We supply prosthetics workshops, which fit powered hands to forearm sockets of their own and show them to patients first.
We need a muscle-controlled right hand in adult medium size, with its electrode armband and a table stand to show it on.

1. 300 sets a year, at a cost to us of no more than €3,000 a set.
2. Each finger closes under its own power, at about 75°/s at the knuckle. The thumb bends, and swings across the palm through 90°, both powered.
3. The index fingertip lifts 0.45 kg and the thumb tip 1 kg. The thumb holds 12 N from the front or side without current.
4. The closed hand carries 30 kg by a handle with its motors off, and takes a 49 N push across the palm.
5. One fingertip bears a short push of 50 N. A knock on a digit must not break its drive.
6. At most 95 mm across the palm without the thumb, 210 mm from wrist joint to middle fingertip, and 650 g.
7. It plugs into our sockets: 51 mm outside, 44.2 mm bore, clear for 60 mm below the rim, with three M3 countersunk screws at 120°, 9 mm below it. The wrist turns by hand through at least 160°, stays put under 2 N m, and its end stops bear 8 N m.
8. The armband reads eight channels without gel, on forearms of 65 to 90 mm diameter, and has a push button.
9. It runs at 7.4 V and about 39 W at most, for a 12-hour day. It charges from a 12 V medical supply (IEC 60601-1, 5.5 × 2.1 mm plug), and must be dead meanwhile.
10. Indoor use, with sweat and wiping; the hand's outside is soft and closed.
11. The set stands freely within 350 × 350 × 400 mm and weighs at most 2.2 kg.
12. The maker is a small precision workshop with three-axis mills only and two fitters.

The designer's answer:

**What 30 kg does to a finger**

1. The handle hangs in four bent fingers: 294 / 4 = 73.5 N each. About 20 mm from the knuckle, that is 1.5 N m, held without current. This load, and not the 0.45 kg lift, chooses the drive.

2. I weigh three drives.
   - Cords from the forearm need a brake each, and fill the socket.
   - A worm wheel of 7.5 mm radius at the knuckle puts 1.5 / 0.0075 = 200 N on one tooth. At module 0.5 and 4 mm face that is about 420 MPa at the root, over twice what bronze bears in repeated use.
   - An M4 screw in line with each motor, with a 6 mm long nut, shares its load over eight turns. Its lead angle of 3.6° locks it.

   The screw wins. The 12 mm motors lie side by side in the palm, at a knuckle pitch of 20 mm.

3. The nut is a bronze slider that turns the first phalanx by a 7.5 mm crank. The motor gives 38 mN m: 2π × 38 / 0.7 × 0.31 × 0.74 = 78 N, taking 31% for the screw and 74% for the guide. The crank's arm runs from 5.6 to 7.5 mm, so the knuckle gets 0.44 to 0.59 N m. At 770 rpm the slider covers its 9.6 mm in 1.07 s, which is 75°/s. The housing's bore takes the link's side force, and a 3.3 mm key takes the screw's torque.

4. A crossed link from the bracket curls the fingertip as the knuckle bends, so one motor serves both joints. The last finger joint is a fixed bend.

5. The screw only pushes. The drive link is a fork, and two springs hold its root on the slider's pin. A knock on the finger's back draws the fork along the pin and folds the finger, while the screw feels nothing.

**A thumb that swings at the wrist**

6. Thumb flexion uses the same motor, screw and slider, riding on the carrier. One drive design for five digits serves the cost target.

7. A sixth screw drive for the swing would be 56 mm long, and the wrist is only 51 mm across. Upright, it would take the palm's middle. A 16 mm gearmotor hangs in the wrist instead and drives a sector of a 54-tooth gear by a 20-tooth pinion. It ends 41.5 mm below the socket's rim, within the 60 mm allowed.

8. Spur gears don't lock, so the motor has a spring-applied brake. With 12 N on the thumb's side, the pinion must hold (12 × 0.043 + 0.45 for the glove, estimated) / 2.7 = 0.36 N m. A slip clutch set to 0.5–0.6 N m holds that and gives way to a knock. At 0.6 N m the tooth load is 120 N, and the roots see 288 MPa in the hardened 17-4PH pinion and 222 MPa in the bronze sector. Bronze runs dry on steel and leaves the angle sensor's magnets alone.

**One frame from wrist to knuckles**

9. A 3 mm plate of 5052 aluminium, laser cut and bent once, would make a cheap palm frame, but it yields at 190 MPa. Under 30 kg, 13 mm off the wrist's axis, the foot at the screw heads' edge bends with 294 × 18.25 / 48.6 = 110 MPa. Across its screw holes the stress could reach 186 MPa, and 257 MPa with a handle 21 mm out. A thicker bent plate would block the thumb's swing. So the frame, which carries four fingers and the control board, is milled from 7075 in the same 3 mm, and yields at about 460 MPa. Nine tenths of its block turn into chips.

10. The wrist is a spigot in a coupling, clamped by six springs with 335 N through a dry phenolic ring. A detent would offer only set angles. Friction gives 335 × (0.3 × 18 + 0.12 × 21) mm = 2.7 N m, and the clamp exceeds the 294 N pull. A 3 mm pin in a slot stops the turn.

**Skin, armband and stand**

11. Separate finger sleeves would leave gaps for sweat, so the glove is one silicone moulding, 1.2 mm thick, closed over the button. Its stretch costs torque.

12. Eight dry electrodes with amplifiers sit in pods on one elastic ring. The main pod has the push button, between two ribs that stand 0.3 mm higher.

13. The post copies the socket's mouth and holds the two-cell pack. The plate is acrylic, 300 × 300 × 10 mm and about 1.06 kg; steel of that size would weigh 7 kg.

**Power and signals**

14. The controller limits each finger to 1 A, thumb flexion to 0.67 A and the swing to 0.36 A. With brake and electronics that is 5.3 A, behind a 6.3 A fuse. The screws' encoders home on an O-ring buffer; the thumb's swing has an absolute sensor past the clutch. The charger parts both poles of hand and electrodes from the pack while it charges.

15. Six motor ribbons plug into the board under the back shell. Leads pass the wrist through a lined slot, with an 80 mm loop for turning and for lifting the hand off to unplug it.

**Making 300 sets**

- Phalanges: seven shapes would need seven moulds. Printed PA12 needs none, and allows deep link slots; the pin holes are reamed.
- Links: laser-cut bronze, 1.5 mm, reamed.
- Drive housings: milled 6061, with all pockets open to one side. They still take six set-ups.
- Palm frame and thumb carrier: milled 7075. Lead screws, shaft and clutch hub: turned. Sector and pinion: hobbed.
- Pods: moulded ABS, since seven of the eight are alike, 2,100 a year.
- Fingertip pads, strap and glove: moulded rubber and silicone.
- Shells and button: printed PA12. Post: printed PETG.
- Bought: gearmotors, encoders, brake, bearings, electrodes, pack, table clamp, pins and screws.

**Order of assembly**

1. Build the five screw drives and run their strokes.
2. Pin phalanges and links, join them to their drives, and hook on the springs.
3. Fit the swing motor, hub and thumb to the wrist plate; set the clutch by torque gauge; close it with the bearing bridge.
4. Add coupling, friction ring and springs, then frame, fingers and board; plug in; close the shells.
5. Glue the two sockets into the post, load the pack from below, screw the post to the plate, plug in and mount the hand, and roll on the glove.
6. Seat electrodes and strap in the pods, then snap on the covers.

For service the glove peels off, the shells and the control board unscrew, and each finger then leaves with its drive by two screws.

**Check against the brief**

1. Cost: not costed. The shared drive, printed phalanges and laser-cut links serve it; the milled palm frame does not. The set has to be priced before release, electrodes and gearmotors first.
2. Motions: met, with 80° at each knuckle, 35° in the thumb's bending and 92° in its swing. 75°/s: met by calculation; loaded speed to be tested.
3. Index, 0.45 kg: 4.4 N × (67 + 1.04 × 27) mm = 0.42 N m with the finger straight, as the tip curls at 1.04 times the knuckle's rate. The springs add 0.03 and the glove more, against 0.44 rated and 0.8 at peak, so this is to be tested. In a full fist it needs an estimated 0.62 N m, over the rated torque but under the peak, so continuous lifting is missed in both positions. The controller cuts the current once the finger stops, and after 2 s above the rating at the latest, since the screw holds the load. At 1 A the motor heats (1 / 0.55)² = 3.3 times as fast as at its rated current, so the finger may close again only after 2.3 times as long as the lift took; it may open at any time. A test of the motor's heating has to confirm this pause. Thumb, 1 kg: to be tested, with no reserve once springs and glove are counted. The current limits of its two motors lie above their ratings too, so the controller cuts and rests them by the same rule. Holding 12 N: to be tested with the real brake and linings.
4. 30 kg: met in the frame by calculation, with 186 MPa across the foot's screw holes, and 257 MPa with a handle 21 mm out, against a yield of about 460 MPa. The fingers' drives, with about 260 N on each thrust bearing, are to be tested. This pull unloads the wrist's flange but not its friction ring, which leaves about 1.9 N m. That is short of the 2 N m in point 7, so the springs must be set to about 350 N. 49 N: met in the frame, at 100 MPa across those holes. The stand is not rated for either load.
5. 50 N on a fingertip: missed on paper. The straight index puts 224 MPa across the holes in the frame's foot, under half its yield, but a bent finger overloads its small thrust bearing. The drives need an 8 mm thrust bearing, over motor screws with sunk heads; its height has to be fitted in, and its static rating checked against 50 × 95 / 5.6 = 850 N. Knocks: to be tested.
6. Size: met, 82 mm and 190 mm. Mass: 500 to 580 g estimated, to be weighed.
7. Socket fit: met, with a 44 mm plug in the 44.2 mm bore, a 51 mm flange, three M3 threads 9 mm below the rim, and the motor ending 41.5 mm down. Turn: met, 180°. Holding 2 N m: to be tested, as the friction is assumed. Stops: not shown; 8 N m puts 421 N on the pin, 60 MPa in shear, but 421 × 1.5 / 2.65 = 238 MPa in bending, near the yield of the unhardened pin drawn. A hardened one must replace it.
8. Eight channels and button: met. Arm range: to be tested.
9. 39 W: met at 7.4 V, 5.3 A × 7.4 V, as long as the controller's firmware holds its current limits. The fuse behind them may not blow for one jammed motor, which could then burn the wearer, so each motor has its own cut-out in hardware: a comparator on its shunt switches the hand off when the current stays above the motor's rating for 3 s. Even with the fuse's full 6.3 A, or 47 W, a 14 g motor warms by only 47 × 3 / (14 × 0.46) = 22 K in that time. 12 hours: to be tested. The electronics take 0.12 A × 12 h = 1.4 of 2.0 Ah, which leaves about 850 four-finger strokes at rated current. Charging: met by the pack's charger, which takes 9 to 20 V through a 5.5 × 2.1 mm socket and opens both output poles meanwhile.
10. Closed outside: met, but for the cuff's open end; the glove is the only seal. Its cuff is 51 mm inside, just the wrist's size, so it must be moulded narrower to keep sweat out. Sweat in the armband's pods, whose lead slots are open: to be tested.
11. Stand: size met, 300 × 300 × 356 mm. Its mass is not yet shown: an estimated 1.94 kg, or 2.02 kg with the hand at 580 g. It tips at about 9 N at knuckle height. A patient can pull harder than that, so a table clamp comes in the box, and the workshop clamps the plate down whenever a patient tries the hand. The clamp weighs at most 0.18 kg, which makes 2.02 + 0.18 = 2.20 kg with the heavier hand and leaves no reserve, so the whole set has to be weighed, and the plate made smaller if it is over; its hold against a pull toward the table's edge is to be tested. For show the set stands freely.
12. Three-axis milling: met, as the cutter reaches all milled faces and holes along one of their block's three axes, but for the wrist coupling's three radial holes, which are indexed. Two fitters: open until the assembly of a first set is timed against 300 a year.

Other weak spots: the pack and its charging socket sit in the stand's post, so a worn hand needs room for both in the wearer's socket; the buyer has yet to be asked whether there is any. The dry sector's wear and the clutch's setting after running in need measuring. One dowel hole in the knuckle bracket has only 0.1 mm under its point, and must be milled flat, which leaves 0.7 mm. The main pod's cover may show sink marks.

The model below leaves out the table clamp, and still has the small thrust bearings and the unhardened stop pin. Both hold up its release, and so do the set's pricing and the test of the motors' heating.

design.py (build123d, millimetres) builds the pieces and their assembly, and ends with product, the parts list, where each made piece names the folder of its shop programs. Its other words: bodies: what moves as one, the first standing still; joins: how the copies of a body hold; joints: a tree, each at 0 in the pose drawn; stops: copies that meet at the end of a range; loops: pins that close a linkage; couples: gears, screws, belts and cables; springs: their two ends; cables: drawn only; order: each copy with the way it comes from, and how far; show: about six seconds of the product at work; slings: cloth or cord fast to two bodies; bends: pressed aside as the other moves; yearly: how many are made in a year; spec: the ratings, loads, sizes and flows of such a product; drives: what moves each axis; tools: tool points with their payload; tolerances: datums, sizes and fits that matter, by piece. Part 1 of 4:

FILE: design.py
"""Six-drive myoelectric right hand in its silicone glove, on a display stand, with its eight-channel electrode armband."""

import functools
import math
from bisect import bisect
from itertools import accumulate, pairwise

from build123d import *


# Stand
PLATE, PLATE_T = 300, 10
POST_AT, POST_D, POST_H, POST_BORE = (-6, -43), 51, 154, 44.2
BEAK_TIP, BEAK_H, NOTCH_W, NOTCH_H = 30.5, 3, 11, 7
BATTERY = (37, 19, 74)  # two 18650 cells side by side, under their charging board
POST_SCREWS = [(x, y) for x in (-10, 10) for y in (-16, 16)]
DUCT_Y, DUCT_D, DUCT_BEND_H, INSERT_D, INSERT_L = -14.8, 7, 14, 5, 6
HEAD_POCKET, WASHER_T, POST_SCREW_L = (10, 4), 0.8, 12
CHARGE_D, CHARGE_L, CHARGE_Y, CHARGE_Z, PACK_SOCKETS = 9, 16, 25, 88, (3, -2.6)  # the charging socket, flush in the post's back, and the pack's two sockets
PACK_PLUG, PACK_PLUG_IN, LEAD_HOLE = (4.6, 3.5, 7), 4, 6.6  # the hole behind the charging socket passes its plug
CABLE_D, CABLE_SLEEVE_D, CABLE_Z, GRIP_Y, GRIP_L, GRIP_NOSE = 2.8, 3.5, 3.5, -22.5, 4.5, (4, 2)
GRIP_BORE, GRIP_SLIT, GRIP_FLANGE, GRIP_SQUEEZE = 2.4, 0.1, (14, 1.5), 0.4
WRIST_SOCKET, WRIST_PLUG, PLUG_IN, WRIST_SOCKET_AT, HOLDER_WALL = (7.4, 10.4, 15), (5, 8, 14), 7, (15, 0, 91), 2  # the hand's six-way plug, in the post

# Wrist, in the hand's frame: z along the fingers, x toward the little finger, y out of the palm
WRIST_Z, WRIST_TURN, WRIST_RANGE = 180, -12, 90
WRIST_D, WRIST_TOP, WRIST_BOTTOM = 51, 3, -14
SPIGOT_D, SPIGOT_PLAY, SPIGOT_BORE, SPIGOT_END = 32, 0.1, 24, -33.3
FLANGE_T, PLUG_D, PLUG_END = 2, 44, -31.7
PLUG_SCREW_Z, PLUG_SCREWS = -25, (0, 120, 240)
CAP_D, CAP_T, CAP_SCREW_R, CAP_SCREWS, CAP_SCREW_L, CAP_TAP_L = 41, 2, 14, range(42, 360, 60), 14, 6.5
WRIST_SPRING, SPRING_WASHER = (1, 5.6, 6.5), (6, 2.2, 0.6)  # wire, outside and fitted length; DIN 9021 M2
FRICTION_D, FRICTION_T = 40, 2
CAP_Z = PLUG_END - FRICTION_T - CAP_T
STOP_R, STOP_ANGLE, STOP_DEPTH = 19, -45, 3.5
GEAR_FLOOR, PINION_FLOOR, WELL_Z = -3, -4.6, -8.5
WIRE_SLOT_Y, WIRE_SLOT, GROMMET_T, PINION_ROOM, SECTOR_ROOM = -9.5, (13, 4.6), 0.6, 6.3, 15
FOOT_SCREWS, FOOT_DOWELS = ((-16, -8), (16, -8), (-7, -17.5), (7, -17.5)), ((-11.5, -12.5), (11.5, -12.5))
FOOT_DOWEL_L, DIAMOND = 8, (2.5, 4.3)  # the second is a diamond pin

# Fingers: knuckle x and z, splay, proximal length, kind of tip
FINGER_Y = -7
FINGERS = {"Index": (-29, 86.5, 1, 40, "long"), "Middle": (-9, 90.5, 1.2, 43, "long"), "Ring": (11, 85, 4, 40, "long"), "Little": (31, 84.5, 3, 32, "short")}
KNUCKLE_RANGE = 80
KNUCKLE_PIN, LINK_PIN, BUSH_D, PRESS, RUN, LEAD_IN = 3, 2, 4, 0.02, 0.03, 0.3
FINGER_PIN, FINGER_EYE_R = 3, 2.6  # at a finger's crank, anchor and middle joint, and the links' eyes on it
CRANK_R, CRANK_ANGLE = 7.5, 230  # angles run from the finger's axis toward the palm
ANCHOR_R, ANCHOR_ANGLE, LEVER_R, LEVER_ANGLE = 6.2, 130, 5.3, 214
NYLON_GRIP, NYLON_PLAY = 2 * PRESS, 2 * RUN  # a pin's seat in a phalanx is so much under its size, and its bearing so much over
LINK_T, LINK_W, EYE_R, DRIVE_LINK, SLOT_W = 1.5, 3, 2.2, 15.8, 1.9
FORK_L, FORK_GAP, FORK_TINE = 10.5, 2.1, 0.8  # the drive link's fork, in which a finger folds away from a knock
FINGER_SPRING, SPRING_X, SPRING_POST_Z, SPRING_POST_Y, SPRING_POST_L, SPRING_HOOK_Y = (0.45, 3.6), 5.35, -33.9, -7, 8, -5.75  # wire and outside
SIDES, CRANK_PIN_L, CRANK_HOOK_X, HOOK_GROOVE = (-1, 1), 12, 4.7, (0.4, 0.8)  # depth and width of the pins' grooves
FINGER_HOOK_L, THUMB_HOOK_L = 1.7, 2  # from a pin's middle to the first coil
KNUCKLE_EYE, HEEL_ANGLE, STOP_LOBE_R, STOP_LOBE_ANGLE, DISTAL_W = 4.4, 15, 7.7, 138, 12
HOOD_R, HOOD_EDGE_R, HOOD_W, HOOD_ROUND, HOOK_ROOM, SWING_PLAY = 10.8, 9.5, 13, 0.8, 2.1, 0.25  # the knuckle's hood, at its crown and its edges
JOINT_EYE, SADDLE_ANGLE = 3.3, 3  # the middle joint; the lever pin's saddle and its stop each end so far from its middle
TONGUE_W, SHOULDER, MID_TONGUE_W, MID_GAP = 9.6, 8.2, 6.8, 7.2
CREASE_Y, CREASE_SLOPE = 5.4, 25  # the phalanx falls away at its root, where the skin folds
MID_SHOULDER, TUNNEL, LINK_BOW, THROAT = 7.4, 5.8, 0.6, 37
PAD_SEAT = {"long": (7.2, 21, 0), "short": (5.6, 14, 0), "thumb": (-43.5, 83, -29)}  # y and z of the seat's lower edge, and its slope
PAD_AT = {"long": (10, 27), "thumb": (-43.2, 91)}  # where the pads are rated
HANDLE_AT = (0, 13, 75)  # where a carried load hangs, in the hand's frame

# Linear drive, in the finger's frame, with the knuckle at the origin
BRACKET_W, CHANNEL_W, FLOOR_Y, BACK_Y, WALL_Y, MOUNT_Y, CHEEK_R = 14, 10, 4.5, 7.5, -3.6, -6.7, 4
MOTOR_Z, MOUNT_T, FLOOR_END, GROOVE_W, GROOVE_Y, CORNER_R = -36, 3, -8.2, 3.4, 6.2, 1.6
GUIDE_D, GUIDE_PLAY, GUIDE_START, GUIDE_SLOT, MOUNT_W = 9, 0.05, -23.4, 6.4, 6.4
BRACKET_SCREWS, BRACKET_DOWELS, DOWEL_DEPTH = ((3.5, -26.5), (-3.5, -26.5)), ((3.8, -18.5), (5, -31)), 2.3  # all clear of the guide
MOTOR_D, MOTOR_L, CAN_L, MOTOR_TAP_L, ENCODER_D, ENCODER_L = 12, 25, 15, 3.8, 9.6, 3  # coreless motors with planetary gearheads
MOTOR_SCREW_Y, MOTOR_SCREW_L, MOTOR_SCREW_HEAD, PILOT_D, SHAFT_D, SHAFT_L, SHAFT_FLAT = 4.5, 5, (2.4, 0.5), 4, 3, 9.5, 1  # the small heads stay 0.3 clear of the thrust bearing
THRUST_D, THRUST_H = 6, 2.8  # F3-6M thrust bearing
COLLAR_D, COLLAR_L, SCREW_D, SCREW_PITCH, SCREW_TIP, SET_SCREW_Z, SET_SCREW_L = 6, 4.9, 4, 0.7, -8, 2.2, 2
SCREW_BORE_L, RELIEF_D, RELIEF_L = 3.9, 3, 1.5  # the thread's relief seats an O-ring 3 x 1.5
SLIDER_L, SLIDER_EARS, SLIDER_PIN_Y, SLIDER_TOP_Y, SLIDER_SLOT, SLIDER_SLOT_Y = 6, 5, -6.1, -8.1, 2.1, -2.8
SLIDER_KEY_W, SLIDER_KEY_Y, KEY_RELIEF_ANGLE = GROOVE_W - 2 * GUIDE_PLAY, 6, 60  # the slider's key, which runs in the housing's groove
COLLAR_Z = MOTOR_Z + MOUNT_T + THRUST_H
SPRING_POST_DEPTH = SPRING_POST_Y + SPRING_POST_L - WALL_Y

# Thumb, in the carrier's frame: z on the axis of rotation, y toward the palm
MODULE, PINION_TEETH, SECTOR_TEETH, BACKLASH = 0.5, 20, 54, 0.05
GEAR_DISTANCE, THUMB_BEARING, THUMB_OUT, THUMB_TURN_RANGE = MODULE * (PINION_TEETH + SECTOR_TEETH) / 2, 132.5, 170, (-2, 90)
THUMB_AXIS = (GEAR_DISTANCE * math.cos(math.radians(THUMB_BEARING)), GEAR_DISTANCE * math.sin(math.radians(THUMB_BEARING)))
SECTOR_Z, SECTOR_T, SECTOR_HUB, SECTOR_GAPS, PINION_T = -2, 3, 7.5, (6, 23), 4
SECTOR_FACE, SECTOR_RIM_R = PINION_T, 11.5  # the sector's toothed rim: its width and its inner radius
TURN_STOP_R, TURN_STOP_ANGLE, TURN_STOP_DEPTH = 9.5, 145, 2.3  # the sector's stop pin and its slot in the wrist plate
THUMB_SHAFT_D, JOURNAL_D, THUMB_BUSH_D, BUSH_FLANGE_D, BUSH_END = 6, 8, 10, 15, -11.5  # flanged bush to ISO 3547, 8 x 10 x 9.5
END_WASHER, END_WASHER_HOLE, END_FLOAT, WASHER_WAY_D, SHAFT_TAP_L = (9.6, 1.9), (3.4, 6.72), 0.1, 10.4, 7.8
TURN_MOTOR_D, TURN_MOTOR_L, TURN_PILOT_D, TURN_SCREW_R, TURN_TAP_L, TURN_SHAFT_L, TURN_HEAD_ROOM = 16, 37, 8, 6.5, 5, 12, 4.2  # its gearhead, on two M2 screws
BRAKE_D, BRAKE_L = 10, 9  # on the motor's rear shaft
HUB_D, HUB_PITCH, HUB_FLANGE, HUB_FLAT, HUB_FLOAT, LINING_T = 6, 0.75, (8.6, 0.8), 2.5, 0.08, 0.5  # the pinion's slip clutch
CLUTCH_WASHER, DISC_SPRING, CLUTCH_NUT = (9, 1), (12.5, 6.2, 0.5, 0.6), (10, 3)  # DIN 2093 B 12.5 as fitted, ISO 4035 M6 x 0.75
BEARING_BORE, BEARING_D, BEARING_W, INNER_RING_D = 5, 9, 3, 6  # MR95ZZ, one under the pinion and one over the clutch
BRIDGE_Z, BRIDGE_T, BRIDGE_W, BRIDGE_BOSS_D, BRIDGE_ANGLE, BRIDGE_FOOT_X = 8.5, 4, 7, 11.6, 60, 7  # it carries the upper bearing
BRIDGE_SCREW_X, BRIDGE_DOWEL_XS, BRIDGE_SCREW_L = 14.4, (9.8, 19), 14
MAGNET, MAGNET_R, MAGNET_ANGLES, SENSOR, SENSOR_AT, SENSOR_DEPTH, GLUE_GAP = (4, 3), 9.3, (47, 99), (3.5, 6), (-9.2, 3.9), 4.6, 0.1  # in the sector, and under it in the wrist plate
FOOT_W, FOOT_H, FOOT_PINS, SECTOR_DOWEL_Y, HOUSING_BACK_Y, THUMB_MOTOR_Z, HOUSING_CHAMFER = 9.9, 4, (0, 4.6), -5.2, 7, 33.5, 1
THUMB_PIVOT, THUMB_LEAN, THUMB_L, THUMB_RANGE = (-25, 23), 25, 51, (-20, 15)
THUMB_CRANK_R, THUMB_CRANK_ANGLE, THUMB_LEVER_R, THUMB_ANCHOR_ANGLE, THUMB_LEVER_ANGLE = 12.4, 76, 5.6, 240, 70
THUMB_DRIVE_LINK, THUMB_FOLD = 14.8, 7  # its slot lets the thumb fold away
THUMB_SPRING, THUMB_SPRING_X, THUMB_SPRING_END, SPRING_CHANNEL_W = (0.6, 3.2), 2.55, (-3, 29), 8.8
THUMB_SPRING_TENSION = 3.5  # newtons, wound into its closed coils
FORK_Y, FORK_FLOOR, FOOT_STEP_Y, HOUSING_FLOOR_END = -8.6, 9.5, -4.3, -9.2
MESH_TURN = ((THUMB_BEARING - 90) * PINION_TEETH + (THUMB_BEARING + 90 - THUMB_OUT) * SECTOR_TEETH - 180) % 360 / PINION_TEETH
FOOT_Z = SECTOR_Z + SECTOR_T
SHAFT_PIN_Z = SECTOR_T + FOOT_H / 2  # the thumb shaft's cross hole, over its shoulder
HUB_Z = SECTOR_Z - LINING_T
HUB_TAIL, HUB_L = PINION_FLOOR - HUB_Z, BRIDGE_Z - HUB_Z  # its two bearings' shoulders
CLUTCH_T = PINION_T + 2 * LINING_T
HUB_THREAD = (HUB_L, CLUTCH_T + CLUTCH_WASHER[1] + 0.3)
JOURNAL_L = SECTOR_Z - BUSH_END + END_FLOAT

# Frame, board and shells
FRAME_T, FRAME_BEND_R, FRAME_TOP, FRAME_FOOT_Y = 3, 4, 75.5, -21.5
FRAME_Y = FINGER_Y + BACK_Y
BOARD, BOARD_AT_Z, STANDOFF_L = (46, 50, 1.2), 47, 17
STANDOFFS = [(x, z) for x in (-19.5, 19.5) for z in (28, 66)]
BOARD_SCREW = (-0.3, 54.5)  # on a fifth spacer, it holds the board while its leads are plugged in
PALM_SCREWS = ((22, 53), (15, 20), (-30, 66))
SOCKETS = {"index": (-23, -5.7), "middle": (-23, 4.3), "ring": (23, -10), "little": (23, 0), "thumb": (23, 10), "turn": (10.5, -25), "signal": (0.4, -25), "battery": (-9, -25),
           "angle": (-23, 12.8)}  # their mouths on the board
BUZZER_AT, SOUND_HOLE_D = (11.5, 19.4), 2  # on the board, and over it in the back shell
BOSS_FOOT, PLUG_ROOM = (5.2, 0.8), (49, 31, 3.2)  # the back shell's feet on the board, and the room that it leaves for the side plugs
BOARD_Y = FRAME_Y - STANDOFF_L
BOARD_TOP = BOARD_Y - BOARD[2]
BUTTON_AT, BUTTON, BUTTON_DIMPLE = (1, 67), (13, 18.5), 0.25  # the button shows through the glove, whose skin is thinner there
SWITCH, SWITCH_TRAVEL, PLUNGER, BUTTON_FLOAT = (6, 6, 2.5), 0.25, (3, 1.2), 0.15
BUTTON_EAR, BUTTON_SKIRT = (4, 2, 1), (6.5, 8.3, 1.2)  # width, reach and thickness; inside, outside and height over the board
GLOVE_T, SHELL_T, PALM_SHELL_T, SHELL_SPLIT_Y, NAIL_T = 1.2, 1.7, 2, -7.5, 0.45
SHELL_END_Z, SHELL_END_TILT = 83.5, 30  # the shells end at the knuckles, on a plane that falls toward the palm
KNUCKLE_AT, KNUCKLE_RISE, ROOT_FALL = 0.89, 5.5, 1.4  # at what share of its height the skin leaves the palm for the fingers, and how far it keeps the slope of each
WEB_DROP, WEB_REACH = 2.2, (10.5, 9.5)  # the webs' rounds start so far under the fingers' roots, and run level so far toward the back and the palm
WEB_FAN = (0, 0, 0.14, 0.42, 0.82, 0.92, 1)  # shares of that reach, from a finger's middle to a web's
ROOT_BORDER, FLANK_BORDER, PALM_BORDER, LANE_BORDER, TIP_BORDER = 0.6, 2.6, (-2.5, -8.5), 0.6, 13  # where the glove's zones meet on a finger
BALL_BORDER, THUMB_TIP_BORDER = 3, 18  # and on the thumb

# Palm: z, left, right, back, front, fullness, widest line, hollow of the palm, knuckle ridges
PALM_ROWS = [(-32, -26.7, 26.7, -26.7, 26.7, 2, 0, 0, 0), (-18, -26.7, 26.7, -26.7, 26.7, 2, 0, 0, 0), (-5, -26.8, 26.8, -26.8, 26.8, 2, 0, 0, 0),
             (2, -28.2, 27.2, -27, 27, 2, -0.5, 0, 0), (8, -31.8, 30.6, -27, 27, 2.15, -2, 0.05, 0), (16, -36, 36.8, -26.5, 27, 2.4, -4, 0.15, 0),
             (27, -38.8, 39.7, -26.1, 26.5, 2.7, -5, 0.27, 0), (42, -40, 41.4, -25.4, 26, 3, -6, 0.35, 0), (57, -40, 42.2, -24.9, 25.3, 3.1, -6.5, 0.38, 0),
             (66, -39.8, 42, -24.6, 20.5, 3.2, -6.7, 0.28, 0.08), (75, -39.6, 41.5, -23.7, 10, 3.3, -6.7, 0.03, 0.45), (84, -39.1, 41.1, -22.3, 7.7, 3.3, -6.7, 0, 0.97), (96, -38.8, 40.8, -20.4, 6, 3.3, -6.7, 0, 1)]
FINGER_N = 2.5
# Fingers: each root's distance from its knuckle and its two flanks; its back, front and fullness there, and under the knuckle
ROOTS = {"Index": (11.5, -9.4, 8.8), "Middle": (7.5, -8.9, 9.1), "Ring": (12.5, -9.1, 8.8), "Little": (11.5, -8.7, 9.3)}
ROOT_SECTION, KNUCKLE_SECTION = (-12.8, 12, 2.9), (-16, 15.5, 3.2)
# From the middle joint: distance along, half width, back, front
TIP_ROWS = {"long": [(-18, 8.85, -10.1, 9.9), (-10, 8.4, -9.2, 9.1), (0, 7.9, -8.7, 8.5), (12, 7.2, -6.3, 8.9), (23, 6.7, -3.2, 10.6), (34, 6.2, 0.8, 12.8), (42.5, 5.8, 4, 14.4)],
            "short": [(-18, 9.4, -12, 11.4), (-10, 8.7, -9.7, 9.6), (0, 8.1, -8.7, 8.5), (9, 7.4, -6.7, 8.6), (17, 6.8, -4.2, 9.6), (25, 6.3, -1.2, 11), (33, 5.8, 1.8, 12.4)]}
NAIL, NAIL_END = {"long": (8.2, 13.5), "short": (7.4, 10.5), "thumb": (10, 13.5)}, 1.6  # width and length, and how far from the tip they end
# Thumb: z, front side, back side, outer, inner, fullness
THUMB_ROWS = [(-7, -7, 5, -5, 5, 2.2), (0, -15, 9.5, -16, 13.5, 2.6), (7, -17.5, 11, -28, 16, 2.8), (15, -18.2, 12, -36.2, 16, 2.8), (26, -18.5, 12, -40, 14.5, 2.8),
              (36, -17, 11.5, -42.3, 11, 2.6), (46, -13.5, 11, -46.3, -6, 2.5), (56, -11, 10.5, -53, -22, 2.4), (65, -10.3, 10.3, -58, -30.5, 2.4),
              (76, -10, 10, -59, -35.5, 2.4), (86, -9.5, 9.5, -59.8, -40, 2.4), (98, -8.5, 8.5, -62.3, -45, 2.3), (108, -7.6, 7.6, -64.8, -50, 2.3)]
THUMB_CORE_ROWS = [(24, -7, 7, -35, -17, 3), (36, -8.5, 6.8, -39.6, -21, 2.6), (46, -9.3, 7.2, -43.6, -24.5, 2.4), (56, -9.3, 8.3, -50.8, -28, 2.3), (65, -8.9, 8.8, -56.4, -32.4, 2.4), (76, -8.7, 8.7, -57.7, -37, 2.4)]
THUMB_DOME = 10

# Armband, with each pod in its own frame: x round the arm, y outward, z from the pod's middle
BAND_AT, MAIN_POD_ANGLE, POD_PITCH, POD_H = (-94.5, -68), -64.5, 43.4, 48
PODS = {"pod": (14.25, 39.5), "main": (18.5, 37.8)}  # half width and distance of the outer corners
POD_DEPTH, POD_WALL, POD_DRAFT, RIDGE_H, RIDGE_L, DIMPLE_Z, CROWN_H = 8, 1.5, 1, 3, 20, -7, 4.5
CROWN_STEP = [(12.3, 1.1), (10.5, 2.3)]  # half width and height of the foot and the top of the step on each flank of the main pod
LEAD_NOTCH, LEAD_SLOT, LEAD_SLOT_Y, POD_HOLLOW = (3.6, 4.4), (7.6, 2.6), 34.5, {"pod": 1.8, "main": 1.1}
POD_RIB, POD_RIB_Z, POD_BUTTON_D, BUTTON_NOTCH, BARB = (13, 2, 1), 17, 13, 2.2, 0.6
HIP_BLEND, CROWN_BLEND, RIB_BLEND, TRAY_BLEND = 3, 0.8, 0.6, 0.7
COVER_BLEND, HIP_HOLLOW_L = 0.6, 50  # inside a cover: the round under its roof, and the length of the hips' hollow before the end walls cut it off
POD_KEY, POD_KEY_Z = (1.1, 1.8, 3.4), 17  # four ribs in a cover, inside its housing's flanks
POD_BOARD, POD_PEGS, POD_PEG_D, POD_PADS = (16, 41, 0.8), ((-5.5, 17.5), (5.5, -17.5)), 1.8, ((1.6, 17), (-1.6, 17), (-4.5, 12.5))  # under the main pod's button
POD_LIGHTS, POD_LIGHT_D = ((0, 3), (0, -3)), 1
POD_WINDOW_T, POD_SWITCH_BODY = 0.6, (6, 3.5)
ELECTRODE, ELECTRODE_R, CONTACT, REFERENCE, CONTACT_Z = (18, 27, 6.4), 4, (9, 3.5), (14, 4), 8
STRAP_W, STRAP_T, TRAY_T, TRAY_HALF = 20, 1.2, 1.3, POD_H / 2 - POD_WALL - 0.15
POD_FACE = 6.3  # from the outer corners to the black inner face

# Signal board and plugs, lying on the plate: x, y, turn, tier
SIGNAL_BOARD, SIGNAL_AT, SIGNAL_TILT, SIGNAL_Z = (15, 36, 1), (106, 14.5, 1), 48, 1.8  # it is tipped on its edge
SLEEVE_L, SLEEVE_T, MOUTH_D, MOUTH_R = 68, 0.3, 11.8, 5.7
SLEEVE_W = SIGNAL_BOARD[0] + 2 * SLEEVE_T
TILT_SIN, TILT_COS = math.sin(math.radians(SIGNAL_TILT)), math.cos(math.radians(SIGNAL_TILT))
SLEEVE_EDGE = (SLEEVE_W / 2 - SIGNAL_Z) * TILT_SIN + SIGNAL_Z * (1 - TILT_COS)  # it lies on this edge, and on its two mouths
MOUTH_Z = (MOUTH_R + (MOUTH_D / 2 - MOUTH_R) * (TILT_SIN + TILT_COS) - SLEEVE_EDGE) / TILT_COS
# The sleeve from its middle to each mouth: distance, width, underside, top, corner radius
SLEEVE_ROWS = [(7, SLEEVE_W, 0, 5.2, SIGNAL_Z), (11.5, SLEEVE_W, 0, 6.4, SIGNAL_Z), (17.6, SLEEVE_W, 0, 6.4, SIGNAL_Z), (23, MOUTH_D, -1.5, 6.6, 3.8),
               (SLEEVE_L / 2, MOUTH_D, MOUTH_Z - MOUTH_D / 2, MOUTH_Z + MOUTH_D / 2, MOUTH_R)]
SIGNAL_SOCKET_X, SIGNAL_PADS_X = 2, -5.5
PLUG, PLUG_PITCH, PLUG_WIRE_Z, CORES = (7.6, 18, 5.5), 2, 2, (-1, 0, 1)
PLUGS = [(89, 3, 27, 0), (89.8, 0.4, 27, 1), (90.5, -2, 25, 2), (97.3, 7, 27, 0), (119, 44, -6, 0), (118.3, 42.5, -5, 1), (129, 58, -12, 0), (114.5, 63, 2, 0)]

UP = (Align.CENTER, Align.CENTER, Align.MIN)
DOWN = (Align.CENTER, Align.CENTER, Align.MAX)


def polar(r, angle, centre=(0, 0)):
    """A point (y, z) of a digit's side view, at an angle from +z toward +y."""
    return (centre[0] + r * math.sin(math.radians(angle)), centre[1] + r * math.cos(math.radians(angle)))


def round_about(r, angle):
    """A point (x, y) on a circle about the z axis."""
    return (r * math.cos(math.radians(angle)), r * math.sin(math.radians(angle)))


def even(rows, step):
    """Rows at even steps, on curves that pass through the given ones and never overshoot them."""
    steps = [math.hypot(b[0] - a[0], max(abs(v - u) for u, v in zip(a[1:5], b[1:5]))) for a, b in zip(rows, rows[1:])]
    rates = [[(v - u) / h for u, v in zip(a, b)] for a, b, h in zip(rows, rows[1:], steps)]
    slopes = [rates[0], *([2 * p * q / (p + q) if p * q > 0 else 0 for p, q in zip(a, b)] for a, b in zip(rates, rates[1:])), rates[-1]]
    out, count = [], max(round(sum(steps) / step), 6)
    for i in range(count + 1):
        s, k = i * sum(steps) / count, 0
        while k < len(steps) - 1 and s > steps[k]:
            s, k = s - steps[k], k + 1
        t, h = s / steps[k], steps[k]
        out.append([(1 + 2 * t) * (1 - t) ** 2 * a + t * (1 - t) ** 2 * h * p + t * t * (3 - 2 * t) * b + t * t * (t - 1) * h * q for a, b, p, q in zip(rows[k], rows[k + 1], slopes[k], slopes[k + 1])])
    return out


def oval(z, x0, x1, y0, y1, n):
    """A digit's section at z, as a back and a front half. n: 2 is an ellipse, 3 a full one."""
    fine = [Vector((x1 - x0) / 2 * math.copysign(abs(math.cos(t)) ** (2 / n), math.cos(t)), (y1 - y0) / 2 * abs(math.sin(t)) ** (2 / n) * (0 < k < 200)) for k in range(201) for t in [k * math.pi / 200]]
    run = [0, *accumulate((b - a).length for a, b in zip(fine, fine[1:]))]
    spots = [(bisect(run, s := run[-1] * k / 8) - 1, s) for k in range(1, 8)]
    half = [fine[0], *(fine[i] + (fine[i + 1] - fine[i]) * ((s - run[i]) / (run[i + 1] - run[i])) for i, s in spots), fine[-1]]
    centre, pace = Vector((x0 + x1) / 2, (y0 + y1) / 2, z), Vector(0, run[-1] / 8, 0)
    return Wire([Edge.make_spline([centre + p * way for p in half], [pace * way, pace * -way], parameters=list(range(9)), scale=False) for way in (1, -1)])


def digit(rows, wall=0.0, dome=0.0, step=4.0):
    """A smooth solid along z through rows (z, x0, x1, y0, y1, n), less wall all round; dome closes the top over that depth."""
    near = [(rows[max(k - 1, 0)], rows[min(k + 1, len(rows) - 1)]) for k in range(len(rows))]
    rows = [[r[0], *(r[i] + wall * math.hypot(1, (b[i] - a[i]) / (b[0] - a[0])) * (1 if i % 2 else -1) for i in range(1, 5)), r[5]] for r, (a, b) in zip(rows, near)]
    if dome:
        low, top, rows = *rows[-2:], rows[:-1]
        for f in (0.97, 0.9, 0.8, 0.65, 0.5, 0.3, 0.12):
            z = low[0] + (dome - wall) * math.sqrt(1 - f * f)
            _, x0, x1, y0, y1, n = (a + (b - a) * (z - low[0]) / dome for a, b in zip(low, top))
            x, y = (x0 + x1) / 2, (y0 + y1) / 2
            rows.append([z, x + (x0 - x) * f, x + (x1 - x) * f, y + (y0 - y) * f, y + (y1 - y) * f, 2 + (n - 2) * f])
    return Solid.make_loft([oval(*r) for r in even(rows, step)])


ACROSS = [-1 + (k / 6) ** 2.2 / 4 for k in range(6)] + [-0.75 + k / 24 + 0.022 * math.sin(k * math.pi / 6) for k in range(18)]
ACROSS = ACROSS + [0] + [-u for u in ACROSS[::-1]]


def palm_outline(z, x0, x1, back, front, n, mid, hollow, ridges):
    """Points round the palm at z: the back from the thumb's side to the little finger's, and the front on the way home."""
    def height(u, depth, sharp):
        lane = abs((u + 1) * 2 % 1 * 2 - 1)
        lane = lane if abs(u) > 0.75 else math.asin(sharp * math.sin(lane * math.pi / 2)) * 2 / math.pi
        return depth * ((1 - ridges) * (1 - abs(u) ** n) ** (1 / n) + ridges * (1 - lane ** FINGER_N) ** (1 / FINGER_N))

    def cupped(u):
        t = min(max((u + 0.25) / 0.75, 0), 1)
        return 1 - hollow * t * t * (3 - 2 * t)

    x = lambda u: (x0 + x1) / 2 + u * (x1 - x0) / 2
    return ([Vector(x(u), mid + height(u, back - mid, 0.7 + 0.2 * ridges), z) for u in ACROSS[:-1]]
            + [Vector(x(u), mid + height(u, (front - mid) * cupped(u), 0.6), z) for u in ACROSS[:0:-1]])


PALM_GIRTH = palm_outline(*PALM_ROWS[6])[:len(ACROSS)]
PALM_KNOTS = [0, *accumulate((b - a).length for a, b in zip(PALM_GIRTH, PALM_GIRTH[1:]))]


@functools.cache
def palm(wall=0.0):
    """The gloved palm and cuff as one solid, less wall all round."""
    rings, run, wires = [palm_outline(*r) for r in even(PALM_ROWS, 5)], PALM_KNOTS, []
    for k, ring in enumerate(rings):
        below, above, points = rings[max(k - 1, 0)], rings[min(k + 1, len(rings) - 1)], []
        for i, p in enumerate(ring):
            along = (ring[(i + 1) % len(ring)] - p).normalized() + (p - ring[i - 1]).normalized()
            inward, rise = Vector(-along.Y, along.X).normalized(), above[i] - below[i]
            points.append(p + inward * wall * math.hypot(1, rise.dot(inward) / rise.Z))
        halves = points[:len(ACROSS)], points[len(ACROSS) - 1:] + points[:1]
        paces = [[Vector(0, way * (h[1] - h[0]).length / run[1]), Vector(0, -way * (h[-1] - h[-2]).length / run[1])] for h, way in zip(halves, (-1, 1))]
        wires.append(Wire([Edge.make_spline(h, pace, parameters=run, scale=False) for h, pace in zip(halves, paces)]))
    return Solid.make_loft(wires)


def shell_end(below):
    return Plane((0, FINGER_Y, SHELL_END_Z), x_dir=(1, 0, 0), z_dir=(0, *polar(1, SHELL_END_TILT))).offset(-below)


def knuckle(name):
    """A finger's frame in the hand's."""
    x, z, splay = FINGERS[name][:3]
    return Pos(x, FINGER_Y, z) * Rot(0, splay, 0)


def finger_rows(rows, shift=0):
    return [(z + shift, -half, half, back, front, FINGER_N) for z, half, back, front in rows]


def root_rows(name):
    """A finger from under its knuckle to its tip, in the finger's frame."""
    *_, length, tip = FINGERS[name]
    return [(-HOOD_R, *ROOTS[name][1:], *KNUCKLE_SECTION), (*ROOTS[name], *ROOT_SECTION), *finger_rows(TIP_ROWS[tip][1:], length)]


def beyond(plane):
    """All that lies on the upper side of a plane."""
    return Solid.make_box(300, 300, 150, Plane(plane.from_local_coords((-150, -150, 0)), x_dir=plane.x_dir, z_dir=plane.z_dir))


def nail(rows, dome, size):
    """The raised nail on a digit's back."""
    (width, length), top = size, rows[-1][0] - NAIL_END
    with BuildPart() as plate:
        with BuildSketch(Plane.XZ.offset(-(rows[-2][3] + rows[-2][4]) / 2)) as outline:
            with Locations((0, top - length / 2)):
                Rectangle(width, length)
            fillet(outline.vertices().group_by(Axis.Y)[-1], width * 0.45)
            fillet(outline.vertices().group_by(Axis.Y)[0], 1.5)
        extrude(amount=20)
        add(digit(rows, -NAIL_T, dome, 2.2), mode=Mode.INTERSECT)
    return plate.part


THUMB_FRAME = Pos(*THUMB_AXIS, 0) * Rot(0, 0, THUMB_OUT + 90)
THUMB_JOINT = polar(THUMB_L, -THUMB_LEAN, THUMB_PIVOT)
THUMB_BORDER = Plane((0, *polar(THUMB_L - THUMB_TIP_BORDER, -THUMB_LEAN, THUMB_PIVOT)), x_dir=(1, 0, 0), z_dir=(0, *polar(1, -THUMB_LEAN)))


@functools.cache
def thumb(wall=0.0):
    """The gloved thumb with its ball, in the carrier's frame, less wall all round."""
    return digit(THUMB_ROWS, wall, THUMB_DOME, 4)


def button_prism(width, height):
    with BuildPart() as prism:
        with BuildSketch(Plane.XZ.offset(-BOARD_TOP)):
            with Locations(BUTTON_AT):
                Ellipse(width / 2, height / 2)
        extrude(amount=15)
    return prism.part


@functools.cache
def fingertip(tip, wall=0.0):
    """A finger from below its middle joint to the tip, less wall all round."""
    rows = TIP_ROWS[tip]
    return digit(finger_rows(rows), wall, rows[-1][0] - rows[-2][0], 2.2)


def spans(side, height, knots):
    """The section of a loft's side at a share of its height, as Bezier spans from knot to knot."""
    curve = side.geom_adaptor().VIso(height)
    first, pace = curve.FirstParameter(), (curve.LastParameter() - curve.FirstParameter()) / knots[-1]
    ends = [(Vector(curve.Value(u)), Vector(curve.DN(u, 1)), u) for u in (first + pace * knot for knot in knots)]
    return [[a, a + p * (v - u) / 3, b - q * (v - u) / 3, b] for (a, p, u), (b, q, v) in zip(ends, ends[1:])]


def web(a, b):
    """A web seen from the hand's back, as Bezier spans: down one finger's flank, round a half circle and up the next."""
    half, arc = (b - a) / 2, 4 / 3 * math.tan(math.pi / 8)
    leg, dip = Vector(0, 0, -WEB_DROP), Vector(0, 0, -half.length)
    floor = a + leg + half + dip
    return [[a + leg * k / 3 for k in range(4)], [a + leg, a + leg + dip * arc, floor - half * arc, floor],
            [floor, floor + half * arc, b + leg + dip * arc, b + leg], [b + leg * k / 3 for k in (3, 2, 1, 0)]]


def knuckle_blend(palm_side, finger_sides, reach, wall):
    """The back or the front of the skin, from the palm's end to half of each finger's root and over the three webs, tangent to all."""
    def roots(height):
        edge, line = [0, 0.5, 1, 1.5, *range(2, 9)], []
        for side, knots in zip(finger_sides, (edge, range(9), range(9), [8 - u for u in edge[::-1]])):
            half = spans(side, height, knots)
            line += (web(line[-1][3], half[0][0]) if line else []) + half
        return line

    onward = lambda p, behind, rise: p + (p - behind) * rise / abs((p - behind).Z)
    top, above, handles = roots(0), roots(0.01), []
    out = Vector(0, top[0][3].Y - top[0][0].Y).normalized()
    for k, ((p, q, *_), (over, *_)) in enumerate(zip(top + [top[-1][::-1]], above + [above[-1][::-1]])):
        lane = abs(k % 12 - 6) * (6 < k < len(top) - 6)
        along = out if lane > 3 else (q - p).normalized() * (1 if k % 12 < 6 else -1)
        handles.append(onward(p, over, ROOT_FALL * (lane < 5) + wall * (lane < 6)) + along * (reach - wall) * WEB_FAN[lane])
    paces = [top[0][1] - top[0][0], *((b - a) / 6 for a, b in zip(handles, handles[2:])), top[-1][3] - top[-1][2]]
    return [Face.make_bezier_surface([low, [onward(p, q, KNUCKLE_RISE) for p, q in zip(low, below)], [a, a + u, b - v, b], high])
            for below, low, high, a, b, u, v in zip(spans(palm_side, KNUCKLE_AT - 0.001, PALM_KNOTS), spans(palm_side, KNUCKLE_AT, PALM_KNOTS), top, handles, handles[1:], paces, paces[1:])]


@functools.cache
def skin(wall=0.0):
    """The gloved hand from its cuff to its four fingertips, less wall all round."""
    palm_sides = palm(wall).faces().filter_by(GeomType.BSPLINE).sort_by(Axis.Y)
    knuckles = Wire([Edge.make_bezier(*span) for side in palm_sides for span in spans(side, KNUCKLE_AT, PALM_KNOTS)])
    fingers = [(knuckle(name) * digit(rows, wall, rows[-1][0] - rows[-2][0], 2.2)).faces().sort_by(Axis.Z) for name in FINGERS for rows in [root_rows(name)[1:]]]
    faces = [*max(palm(wall).shell().split_by_perimeter(knuckles, Keep.BOTH), key=lambda share: share.area).faces(), *(face for finger in fingers for face in finger[1:])]
    for k, (reach, way) in enumerate(zip(WEB_REACH, (1, -1))):
        faces += knuckle_blend(palm_sides[k], [finger[1:-1].sort_by(Axis.Y)[k] for finger in fingers[::way]], reach, wall)
    return Solid(Shell(faces))


@functools.cache
def glove_outside():
    with BuildPart() as outside:
        add(skin())
        add(THUMB_FRAME * thumb())
        add([THUMB_FRAME * nail(THUMB_ROWS[-4:], THUMB_DOME, NAIL["thumb"]),
             *[knuckle(name) * nail(rows, rows[-1][0] - rows[-2][0], NAIL[tip]) for name, (*_, tip) in FINGERS.items() for rows in [root_rows(name)[2:]]]])
        add(button_prism(*BUTTON) - palm(BUTTON_DIMPLE), mode=Mode.SUBTRACT)
    return outside.part


@functools.cache
def glove_inside():
    with BuildPart() as inside:
        add(skin(GLOVE_T))
        add(THUMB_FRAME * thumb(GLOVE_T))
    return inside.part


@functools.cache
def glove():
    """One seamless moulding in silicone of Shore A 20, with webs and nails; closed over the button."""
    with BuildPart() as whole:
        add(glove_outside())
        add(glove_inside(), mode=Mode.SUBTRACT)
    return whole.part


@functools.cache
def glove_zones():
    """The stretches of the glove that follow the digits' joints, by name, as the rooms that they lie in."""
    end = beyond(THUMB_BORDER)
    zones = {"thumb ball": THUMB_FRAME * (digit(THUMB_ROWS[:-3], -BALL_BORDER) - end), "thumb tip": THUMB_FRAME * (thumb(-GLOVE_T) & end)}
    lanes = [knuckle(name) * beyond(Plane.YZ.offset(ROOTS[name][1] - (LANE_BORDER if k else BALL_BORDER))) for k, name in enumerate(FINGERS)]
    for k, (name, (*_, length, _)) in enumerate(FINGERS.items()):
        root, joint = ROOTS[name][0] + ROOT_BORDER, length - TIP_BORDER
        sleeve = [(-20, joint), (-20, root), (FLANK_BORDER, root), *zip((FLANK_BORDER, 20), PALM_BORDER), (20, joint)]
        for zone, side in (("sleeve", sleeve), ("tip", [(-20, 100), (-20, joint), (20, joint), (20, 100)])):
            room = knuckle(name) * Solid.extrude(Pos(-20, 0, 0) * outline(side).face(), (40, 0, 0)) & lanes[k]
            zones[f"{name.lower()} {zone}"] = room - lanes[k + 1] if lanes[k + 1:] else room
    return zones


def within(zone, solid):
    """What of a solid lies in one of the glove's zones; that of the hand is all that the others leave."""
    return solid - list(glove_zones().values()) if zone == "hand" else solid & glove_zones()[zone]


def make_glove(zone):
    with BuildPart() as stretch:
        add(within(zone, glove()))
    return stretch.part


def pin_hole(at, d, width=None):
    """Cuts a hole across a digit, at a point of its side view, with a lead-in on both faces of that width."""
    with Locations((0, *at)):
        Cylinder(d / 2, 60, rotation=(0, 90, 0), mode=Mode.SUBTRACT)
    if width:
        with Locations(*[Pos(side * width / 2, *at) * Rot(0, 90 * side, 0) for side in (-1, 1)]):
            lead_in(d)


def lead_in(d):
    """Chamfers the mouth of a hole that goes down from the present places."""
    Cone(d / 2, d / 2 + LEAD_IN, LEAD_IN, align=DOWN, mode=Mode.SUBTRACT)


def tongue(view, width):
    """The end of a phalanx that goes into a fork, with its edges broken."""
    with BuildPart(mode=Mode.PRIVATE) as end:
        extrude(view, width / 2, both=True)
        chamfer([edge for side in end.faces().filter_by(Axis.X) for edge in side.edges()], LEAD_IN)
    return end.part


def outline(points, discs=()):
    """A side view: a polygon with discs (centre, radius) on it."""
    area = sum(a[0] * b[1] - a[1] * b[0] for a, b in zip(points, [*points[1:], points[0]]))
    with BuildSketch(mode=Mode.PRIVATE) as view:
        Polygon(*(points if area > 0 else points[::-1]), align=None)
        for centre, r in discs:
            with Locations(centre):
                Circle(r)
    return Plane.YZ * view.sketch

def corners_at(sketch, points):
    return [v for v in sketch.vertices() if any(math.dist((v.X, v.Y), p) < 1e-3 for p in points)]


CRANK, ANCHOR = polar(CRANK_R, CRANK_ANGLE), polar(ANCHOR_R, ANCHOR_ANGLE)
THUMB_CRANK = polar(THUMB_CRANK_R, THUMB_CRANK_ANGLE, THUMB_PIVOT)
THUMB_ANCHOR, THUMB_LEVER = polar(THUMB_LEVER_R, THUMB_ANCHOR_ANGLE, THUMB_PIVOT), polar(THUMB_LEVER_R, THUMB_LEVER_ANGLE, THUMB_JOINT)
THUMB_DRIVE = Pos(0, 0, THUMB_MOTOR_Z + MOTOR_Z) * Rot(0, 180, 0)


def lever(length):
    """Where a finger's coupling link pushes its distal phalanx."""
    return polar(LEVER_R, LEVER_ANGLE, (0, length))


def slider_pin(crank):
    length = THUMB_DRIVE_LINK if crank == THUMB_CRANK else DRIVE_LINK
    return (SLIDER_PIN_Y, crank[1] - math.sqrt(length ** 2 - (crank[0] - SLIDER_PIN_Y) ** 2))


# ---- Linear drive, the same in four fingers and the thumb

def housing_side(thumb_drive):
    """Side view of a drive housing: motor wall, side walls and, for a finger, the knuckle's cheeks."""
    back, shoulder = HOUSING_BACK_Y if thumb_drive else BACK_Y, (WALL_Y, MOTOR_Z + 7.5)
    end = THUMB_MOTOR_Z + MOTOR_Z - FOOT_Z
    top = [(back, end), (WALL_Y, end)] if thumb_drive else [(back, -1.5), (2, CHEEK_R), (WALL_Y, CHEEK_R)]
    with BuildSketch() as view:
        Polygon((MOUNT_Y, MOTOR_Z), (back, MOTOR_Z), *top, shoulder, (MOUNT_Y, MOTOR_Z + MOUNT_T), align=None)
        fillet(corners_at(view, [shoulder]), 4)
        if not thumb_drive:
            fillet(corners_at(view, top), CHEEK_R - 0.1)
    return view.sketch


def housing_pockets(thumb_drive):
    """The collar's well, the open end, the slot for the slider's ears and the groove for its key and the inner motor screw, seen from the open side."""
    wall, views = MOTOR_Z + MOUNT_T, []
    for width, start, end in ((CHANNEL_W, wall, GUIDE_START), (CHANNEL_W, HOUSING_FLOOR_END if thumb_drive else FLOOR_END, 14), (GUIDE_SLOT, GUIDE_START - 4, 0)):
        with BuildSketch() as view:
            with Locations((0, start)):
                RectangleRounded(width, end - start, CORNER_R, align=(Align.CENTER, Align.MIN))
        views.append(view.sketch)
    with BuildSketch() as groove:
        with Locations((0, wall)):
            RectangleRounded(2 * GROOVE_W, GROOVE_W, CORNER_R, align=(Align.CENTER, Align.MIN))
            RectangleRounded(GROOVE_W, -wall, CORNER_R, align=(Align.CENTER, Align.MIN))
    return [*views, groove.sketch]


def drive_housing(thumb_drive):
    """The slotted bore guides the slider and takes the drive link's moment, so that the screw carries thrust only; the groove keeps it from turning."""
    well, gap, slot, groove = housing_pockets(thumb_drive)
    with BuildPart() as housing:
        extrude(Plane.YZ * housing_side(thumb_drive), BRACKET_W / 2, both=True)
        with Locations((0, 0, GUIDE_START - 1)):
            Cylinder(GUIDE_D / 2, -GUIDE_START, align=UP, mode=Mode.SUBTRACT)
        with Locations((0, 0, HOUSING_FLOOR_END if thumb_drive else FLOOR_END)):
            lead_in(GUIDE_D)
            Cylinder(GUIDE_D / 2 + LEAD_IN, CORNER_R, align=UP, mode=Mode.SUBTRACT)
        with Locations(*[(side * (MOUNT_W / 2 + 5), WALL_Y - 5, 0) for side in (-1, 1)]):
            Box(10, 10, 100, mode=Mode.SUBTRACT)
        for pocket, floor in ((well, FLOOR_Y), (gap, BACK_Y + 1), (slot, 0), (groove, GROOVE_Y)):
            extrude(Plane.XZ.offset(-floor) * pocket, 20, dir=(0, -1, 0), mode=Mode.SUBTRACT)
        with Locations(Plane.XY.offset(MOTOR_Z).rotated((180, 0, 0))):
            CounterBoreHole(1.65, 2.05, 1, MOUNT_T)
            with Locations((0, MOTOR_SCREW_Y), (0, -MOTOR_SCREW_Y)):
                Hole(0.9, MOUNT_T)
        if thumb_drive:
            with Locations(*[Pos(side * BRACKET_W / 2, HOUSING_BACK_Y) * Rot(0, 0, 45) for side in (-1, 1)]):
                Box(HOUSING_CHAMFER * 2 ** 0.5, HOUSING_CHAMFER * 2 ** 0.5, 100, mode=Mode.SUBTRACT)  # these corners swing past the palm frame
            for y in FOOT_PINS:
                pin_hole((y, THUMB_MOTOR_Z + MOTOR_Z - FOOT_Z - FOOT_H / 2), LINK_PIN - PRESS, BRACKET_W)
        else:
            pin_hole((0, 0), KNUCKLE_PIN - PRESS, BRACKET_W)
            pin_hole(ANCHOR, FINGER_PIN - PRESS, BRACKET_W)
            with Locations(*[Pos(x, BACK_Y, z) * Rot(-90, 0, 0) for x, z in BRACKET_SCREWS]):
                Hole(1, BACK_Y - FLOOR_Y)  # M2
            with Locations(*[Pos(x, BACK_Y, z) * Rot(-90, 0, 0) for x, z in BRACKET_DOWELS]):
                CounterSinkHole(LINK_PIN / 2 + 0.025, LINK_PIN / 2 + LEAD_IN, DOWEL_DEPTH, 90)
            with Locations(*[Pos(side * SPRING_X, WALL_Y, SPRING_POST_Z) * Rot(90, 0, 0) for side in SIDES]):
                Hole(LINK_PIN / 2 - 0.025, SPRING_POST_DEPTH)
    return housing.part


def make_knuckle_bracket():
    return drive_housing(False)


def make_thumb_housing():
    return drive_housing(True)


def make_lead_screw():
    """M4 screw with a collar for the motor's shaft; z = 0 is the face on the thrust bearing. It only ever pushes."""
    tip, relief, bore = SCREW_TIP - COLLAR_Z, COLLAR_L + RELIEF_L, (SHAFT_D + PRESS) / 2
    with BuildPart() as screw:
        with BuildSketch(Plane.XZ):
            Polygon((bore, LEAD_IN), (bore + LEAD_IN, 0), (COLLAR_D / 2, 0), (COLLAR_D / 2, COLLAR_L), (RELIEF_D / 2, COLLAR_L),
                    (RELIEF_D / 2, relief), (SCREW_D / 2, relief), (SCREW_D / 2, tip - 0.5), (SCREW_D / 2 - 0.5, tip), (0, tip), (0, SCREW_BORE_L), (bore, SCREW_BORE_L), align=None)
        revolve(axis=Axis.Z)
        with Locations((0, 0, SET_SCREW_Z)):
            Cylinder(1, COLLAR_D, rotation=(90, 0, 0), align=UP, mode=Mode.SUBTRACT)  # M2 set screw
    return screw.part


def make_buffer():
    """The slider's home stop, on the screw's collar. Greased, it takes up the rotor's 25 mJ at full speed with 26 mN m on the screw, which the weakest drive undoes with 46."""
    with BuildPart() as buffer:
        Torus((RELIEF_D + RELIEF_L) / 2, RELIEF_L / 2)
    return buffer.part


def slider_plan(slot=True, root_r=1.1, relieved=True):
    radius = (GUIDE_D - GUIDE_PLAY) / 2
    key_roots = [(side * SLIDER_KEY_W / 2, math.sqrt(radius ** 2 - (SLIDER_KEY_W / 2) ** 2)) for side in SIDES]
    with BuildSketch() as view:
        Circle(radius)
        Rectangle(SLIDER_EARS, -SLIDER_TOP_Y, align=(Align.CENTER, Align.MAX))
        tips, roots = view.vertices().group_by(Axis.Y)[:2]
        fillet(roots, root_r)
        fillet(tips, 0.6)
        Rectangle(SLIDER_KEY_W, SLIDER_KEY_Y, align=(Align.CENTER, Align.MIN))
        if relieved:  # the key's roots clear the groove's edges
            with Locations(*[polar(root_r, side * KEY_RELIEF_ANGLE, root) for side, root in zip(SIDES, key_roots)]):
                Circle(root_r, mode=Mode.SUBTRACT)
        else:
            fillet(corners_at(view, key_roots), root_r)
        if slot:
            with Locations((0, SLIDER_SLOT_Y - SLIDER_SLOT / 2 - 5)):
                SlotCenterToCenter(10, SLIDER_SLOT, rotation=90, mode=Mode.SUBTRACT)
    return view.sketch


def make_slider():
    """The nut: it runs, greased, in the housing's bore and carries the drive link's pin. Its key takes the screw's torque."""
    with BuildPart() as slider:
        extrude(slider_plan(), SLIDER_L / 2, both=True)
        with Locations(*[Pos(side * SLIDER_KEY_W / 2, GUIDE_D / 2, end * SLIDER_L / 2) * Rot(0, 45, 0) for side in SIDES for end in SIDES]):
            Box(LEAD_IN * 2 ** 0.5, SLIDER_KEY_Y, LEAD_IN * 2 ** 0.5, align=(Align.CENTER, Align.MIN, Align.CENTER), mode=Mode.SUBTRACT)  # the key's lead-ins
        Cylinder(SCREW_D / 2, SLIDER_L, mode=Mode.SUBTRACT)  # M4
        pin_hole((SLIDER_PIN_Y, 0), LINK_PIN - PRESS, SLIDER_EARS)
    return slider.part


def eye(x, pin):
    """Cuts a link's reamed hole for that pin, with a lead-in."""
    with Locations((x, 0, LINK_T)):
        CounterSinkHole((pin + RUN) / 2, (pin + RUN) / 2 + LEAD_IN, LINK_T, 90)


def link_plan(length, anchor_eye, bow):
    """A flat link along x, round at each end; bow bends it to an S that passes both pivots."""
    spine = [(0, 0), (5, -bow), (length - 5, bow), (length, 0)] if bow else [(0, 0), (length, 0)]
    with BuildSketch(mode=Mode.PRIVATE) as view:
        Polygon(*[(x, y - LINK_W / 2) for x, y in spine], *[(x, y + LINK_W / 2) for x, y in spine[::-1]], align=None)
        Circle(anchor_eye)
        with Locations(spine[-1]):
            Circle(EYE_R)
    return view.sketch


def link(length, anchor_pin, anchor_eye, bow=0.0):
    with BuildPart() as bar:
        extrude(link_plan(length, anchor_eye, bow), LINK_T)
        eye(0, anchor_pin)
        eye(length, LINK_PIN)
    return bar.part


def make_drive_link():
    """The slider's pin pushes in the root of its fork. A knock on the finger's back draws the fork off along the pin, against the springs."""
    with BuildPart() as bar:
        with BuildSketch():
            with Locations((DRIVE_LINK, 0)):
                Circle(FINGER_EYE_R)
                Rectangle(DRIVE_LINK + FORK_L, FORK_GAP + 2 * FORK_TINE, align=(Align.MAX, Align.CENTER))
            with Locations(((LINK_PIN + RUN - FORK_GAP) / 2 - FORK_L / 2, 0)):
                SlotCenterToCenter(FORK_L, FORK_GAP, mode=Mode.SUBTRACT)
        extrude(amount=LINK_T)
        eye(DRIVE_LINK, FINGER_PIN)
    return bar.part


def make_thumb_drive_link():
    """It pulls the crank pin by the far end of its slot, along which a knock folds the thumb."""
    with BuildPart() as bar:
        with BuildSketch():
            with Locations((THUMB_DRIVE_LINK / 2, 0)):
                SlotCenterToCenter(THUMB_DRIVE_LINK, 2 * EYE_R)
            with Locations((THUMB_DRIVE_LINK + (LINK_PIN + RUN - FORK_GAP - THUMB_FOLD) / 2, 0)):
                SlotCenterToCenter(THUMB_FOLD, FORK_GAP, mode=Mode.SUBTRACT)
        extrude(amount=LINK_T)
        eye(0, LINK_PIN)
    return bar.part


def coil(wire, outside, length):
    return ring(outside, outside - 2 * wire, length)


def hooked(side, a, b, hook):
    """Places the spring of one side of a digit, from its hook on the pin at a toward that at b."""
    a, b = (Vector(side * x, y, z) for x, y, z in (a, b))
    return Plane(a, x_dir=Vector(0, 1, 0).cross(b - a), z_dir=b - a).offset(hook).location


def coil_length(a, b, hook):
    return math.dist(a, b) - 2 * hook


FINGER_HOOKS = ((CRANK_HOOK_X, *CRANK), (SPRING_X, SPRING_HOOK_Y, SPRING_POST_Z), FINGER_HOOK_L)


def make_finger_spring():
    """Two of them, hooked on the crank pin and the bracket's posts, open the finger with 2.4 to 5.6 N each, and keep link, nut and thrust bearing free of play.
    Their hooks bend with 490 to 1140 MPa: a Goodman sum of 0.77 at a million grips."""
    return coil(*FINGER_SPRING, coil_length(*FINGER_HOOKS))


def make_thumb_spring():
    """Two of them, hooked on the anchor pin and on a pin in the first phalanx, open the thumb with 13 to 20 N each."""
    return coil(*THUMB_SPRING, coil_length(*THUMB_HOOKS))


def make_coupling_link(finger):
    return link(math.dist(ANCHOR, lever(FINGERS[finger][3])), FINGER_PIN, FINGER_EYE_R, LINK_BOW)


def make_thumb_link():
    return link(math.dist(THUMB_ANCHOR, THUMB_LEVER), LINK_PIN, EYE_R)


def make_bush():
    """Knurled outside, to hold in the nylon."""
    with BuildPart() as bush:
        Cylinder((BUSH_D + 2 * PRESS) / 2, (TONGUE_W - SLOT_W) / 2, align=UP)
        chamfer(bush.edges().filter_by(GeomType.CIRCLE).sort_by(Axis.Z)[-1], LEAD_IN)
        Hole((KNUCKLE_PIN + RUN) / 2)
    return bush.part


# ---- Phalanges

def pad_place(kind):
    """A pad's frame: z out of its seat, and y from its step toward the palm."""
    y, z, slope = PAD_SEAT[kind]
    return Pos(0, y, z) * Rot(-90 - slope, 0, 0)


def pad_room(kind):
    return pad_place(kind) * Solid.make_box(40, 40, 20, Plane((-20, -40, 0)))


def tip_core(kind):
    """What the glove leaves for a digit's end."""
    return thumb(GLOVE_T + 0.05) if kind == "thumb" else fingertip(kind, GLOVE_T + 0.05)


def make_pad(kind):
    """The rubber pulp of a digit, from its step to over the tip, so that the pads meet in a pinch."""
    with BuildPart() as pad:
        add(pad_place(kind).inverse() * (tip_core(kind) & pad_room(kind)))
    return pad.part


def knuckle_tongue():
    """Side view: the eye, a lobe that stops the open finger on the anchor pin, and a heel that meets that pin just past the fist."""
    heel = ANCHOR_ANGLE - KNUCKLE_RANGE - HEEL_ANGLE
    with BuildSketch(mode=Mode.PRIVATE) as view:
        with BuildLine():
            lobe = ThreePointArc(*[polar(STOP_LOBE_R, a) for a in (270, 180, STOP_LOBE_ANGLE)])
            ring_ = ThreePointArc(*[polar(KNUCKLE_EYE, a) for a in (ANCHOR_ANGLE, 90, heel)])
            Line(lobe @ 1, ring_ @ 0)
            Polyline(ring_ @ 1, polar(ANCHOR_R + LINK_PIN, heel), (CREASE_Y - 0.2, SHOULDER + 1), (-STOP_LOBE_R, SHOULDER + 1), lobe @ 0)
        make_face()
        fillet(corners_at(view, [polar(KNUCKLE_EYE, heel)]), 1.2)
    return Plane.YZ * view.sketch


def knuckle_barrel(more=0.0):
    """What a knuckle's hood is cut from: a crowned drum about the pin, which runs straight on into the phalanx."""
    half, edge = HOOD_W / 2 + more, HOOD_EDGE_R + more
    with BuildPart(mode=Mode.PRIVATE) as barrel:
        with BuildSketch() as section:
            with BuildLine():
                crown = ThreePointArc((-half, -edge), (0, -HOOD_R - more), (half, -edge))
                Polyline(crown @ 1, (half, 0), (-half, 0), crown @ 0)
            make_face()
            fillet(corners_at(section, [(-half, -edge), (half, -edge)]), HOOD_ROUND + more)
        revolve(axis=Axis.X, revolution_arc=90)
        extrude(section.sketch, SHOULDER + 2, dir=(0, 0, 1))
    return barrel.part


def knuckle_hood():
    """The glove slides on it: it covers crank, pin and hooks, and rolls out from under the back shell as the finger bends."""
    flank = WALL_Y - SWING_PLAY
    with BuildPart(mode=Mode.PRIVATE) as hood:
        add(knuckle_barrel())
        extrude(outline([(flank, -6.4), (CRANK[0], -STOP_LOBE_R - 0.4), (-HOOD_R - 1, -STOP_LOBE_R - 0.4), (-HOOD_R - 1, 2 * SHOULDER), (flank, 2 * SHOULDER)]), HOOD_W, both=True, mode=Mode.INTERSECT)
        Cylinder(CHEEK_R + 0.7, 2 * HOOD_W, rotation=(0, 90, 0), mode=Mode.SUBTRACT)
    return hood.part


def spring_rooms():
    """What a spring sweeps beside the crank, as side views that are cut from that x outward: its coils, and its hook."""
    half, start = FINGER_SPRING[1] / 2 + SWING_PLAY, FINGER_HOOK_L - SWING_PLAY
    corner = lambda along, across_, angle: polar(across_, angle + 90, polar(along, angle, CRANK))
    coils = [corner(start, half, 180), corner(12, half, 180), corner(14, -half, 180 - KNUCKLE_RANGE), corner(start, -half, 180 - KNUCKLE_RANGE), CRANK]
    hook = [corner(along, across_, CRANK_ANGLE - 25) for along, across_ in ((0, HOOK_ROOM), (6, HOOK_ROOM), (6, -4), (-HOOK_ROOM, -4), (-HOOK_ROOM, 0))]
    return [(CRANK_HOOK_X - half, outline(coils)), (CRANK_HOOK_X - HOOK_GROOVE[1] / 2, outline(hook, [(CRANK, HOOK_ROOM)]))]
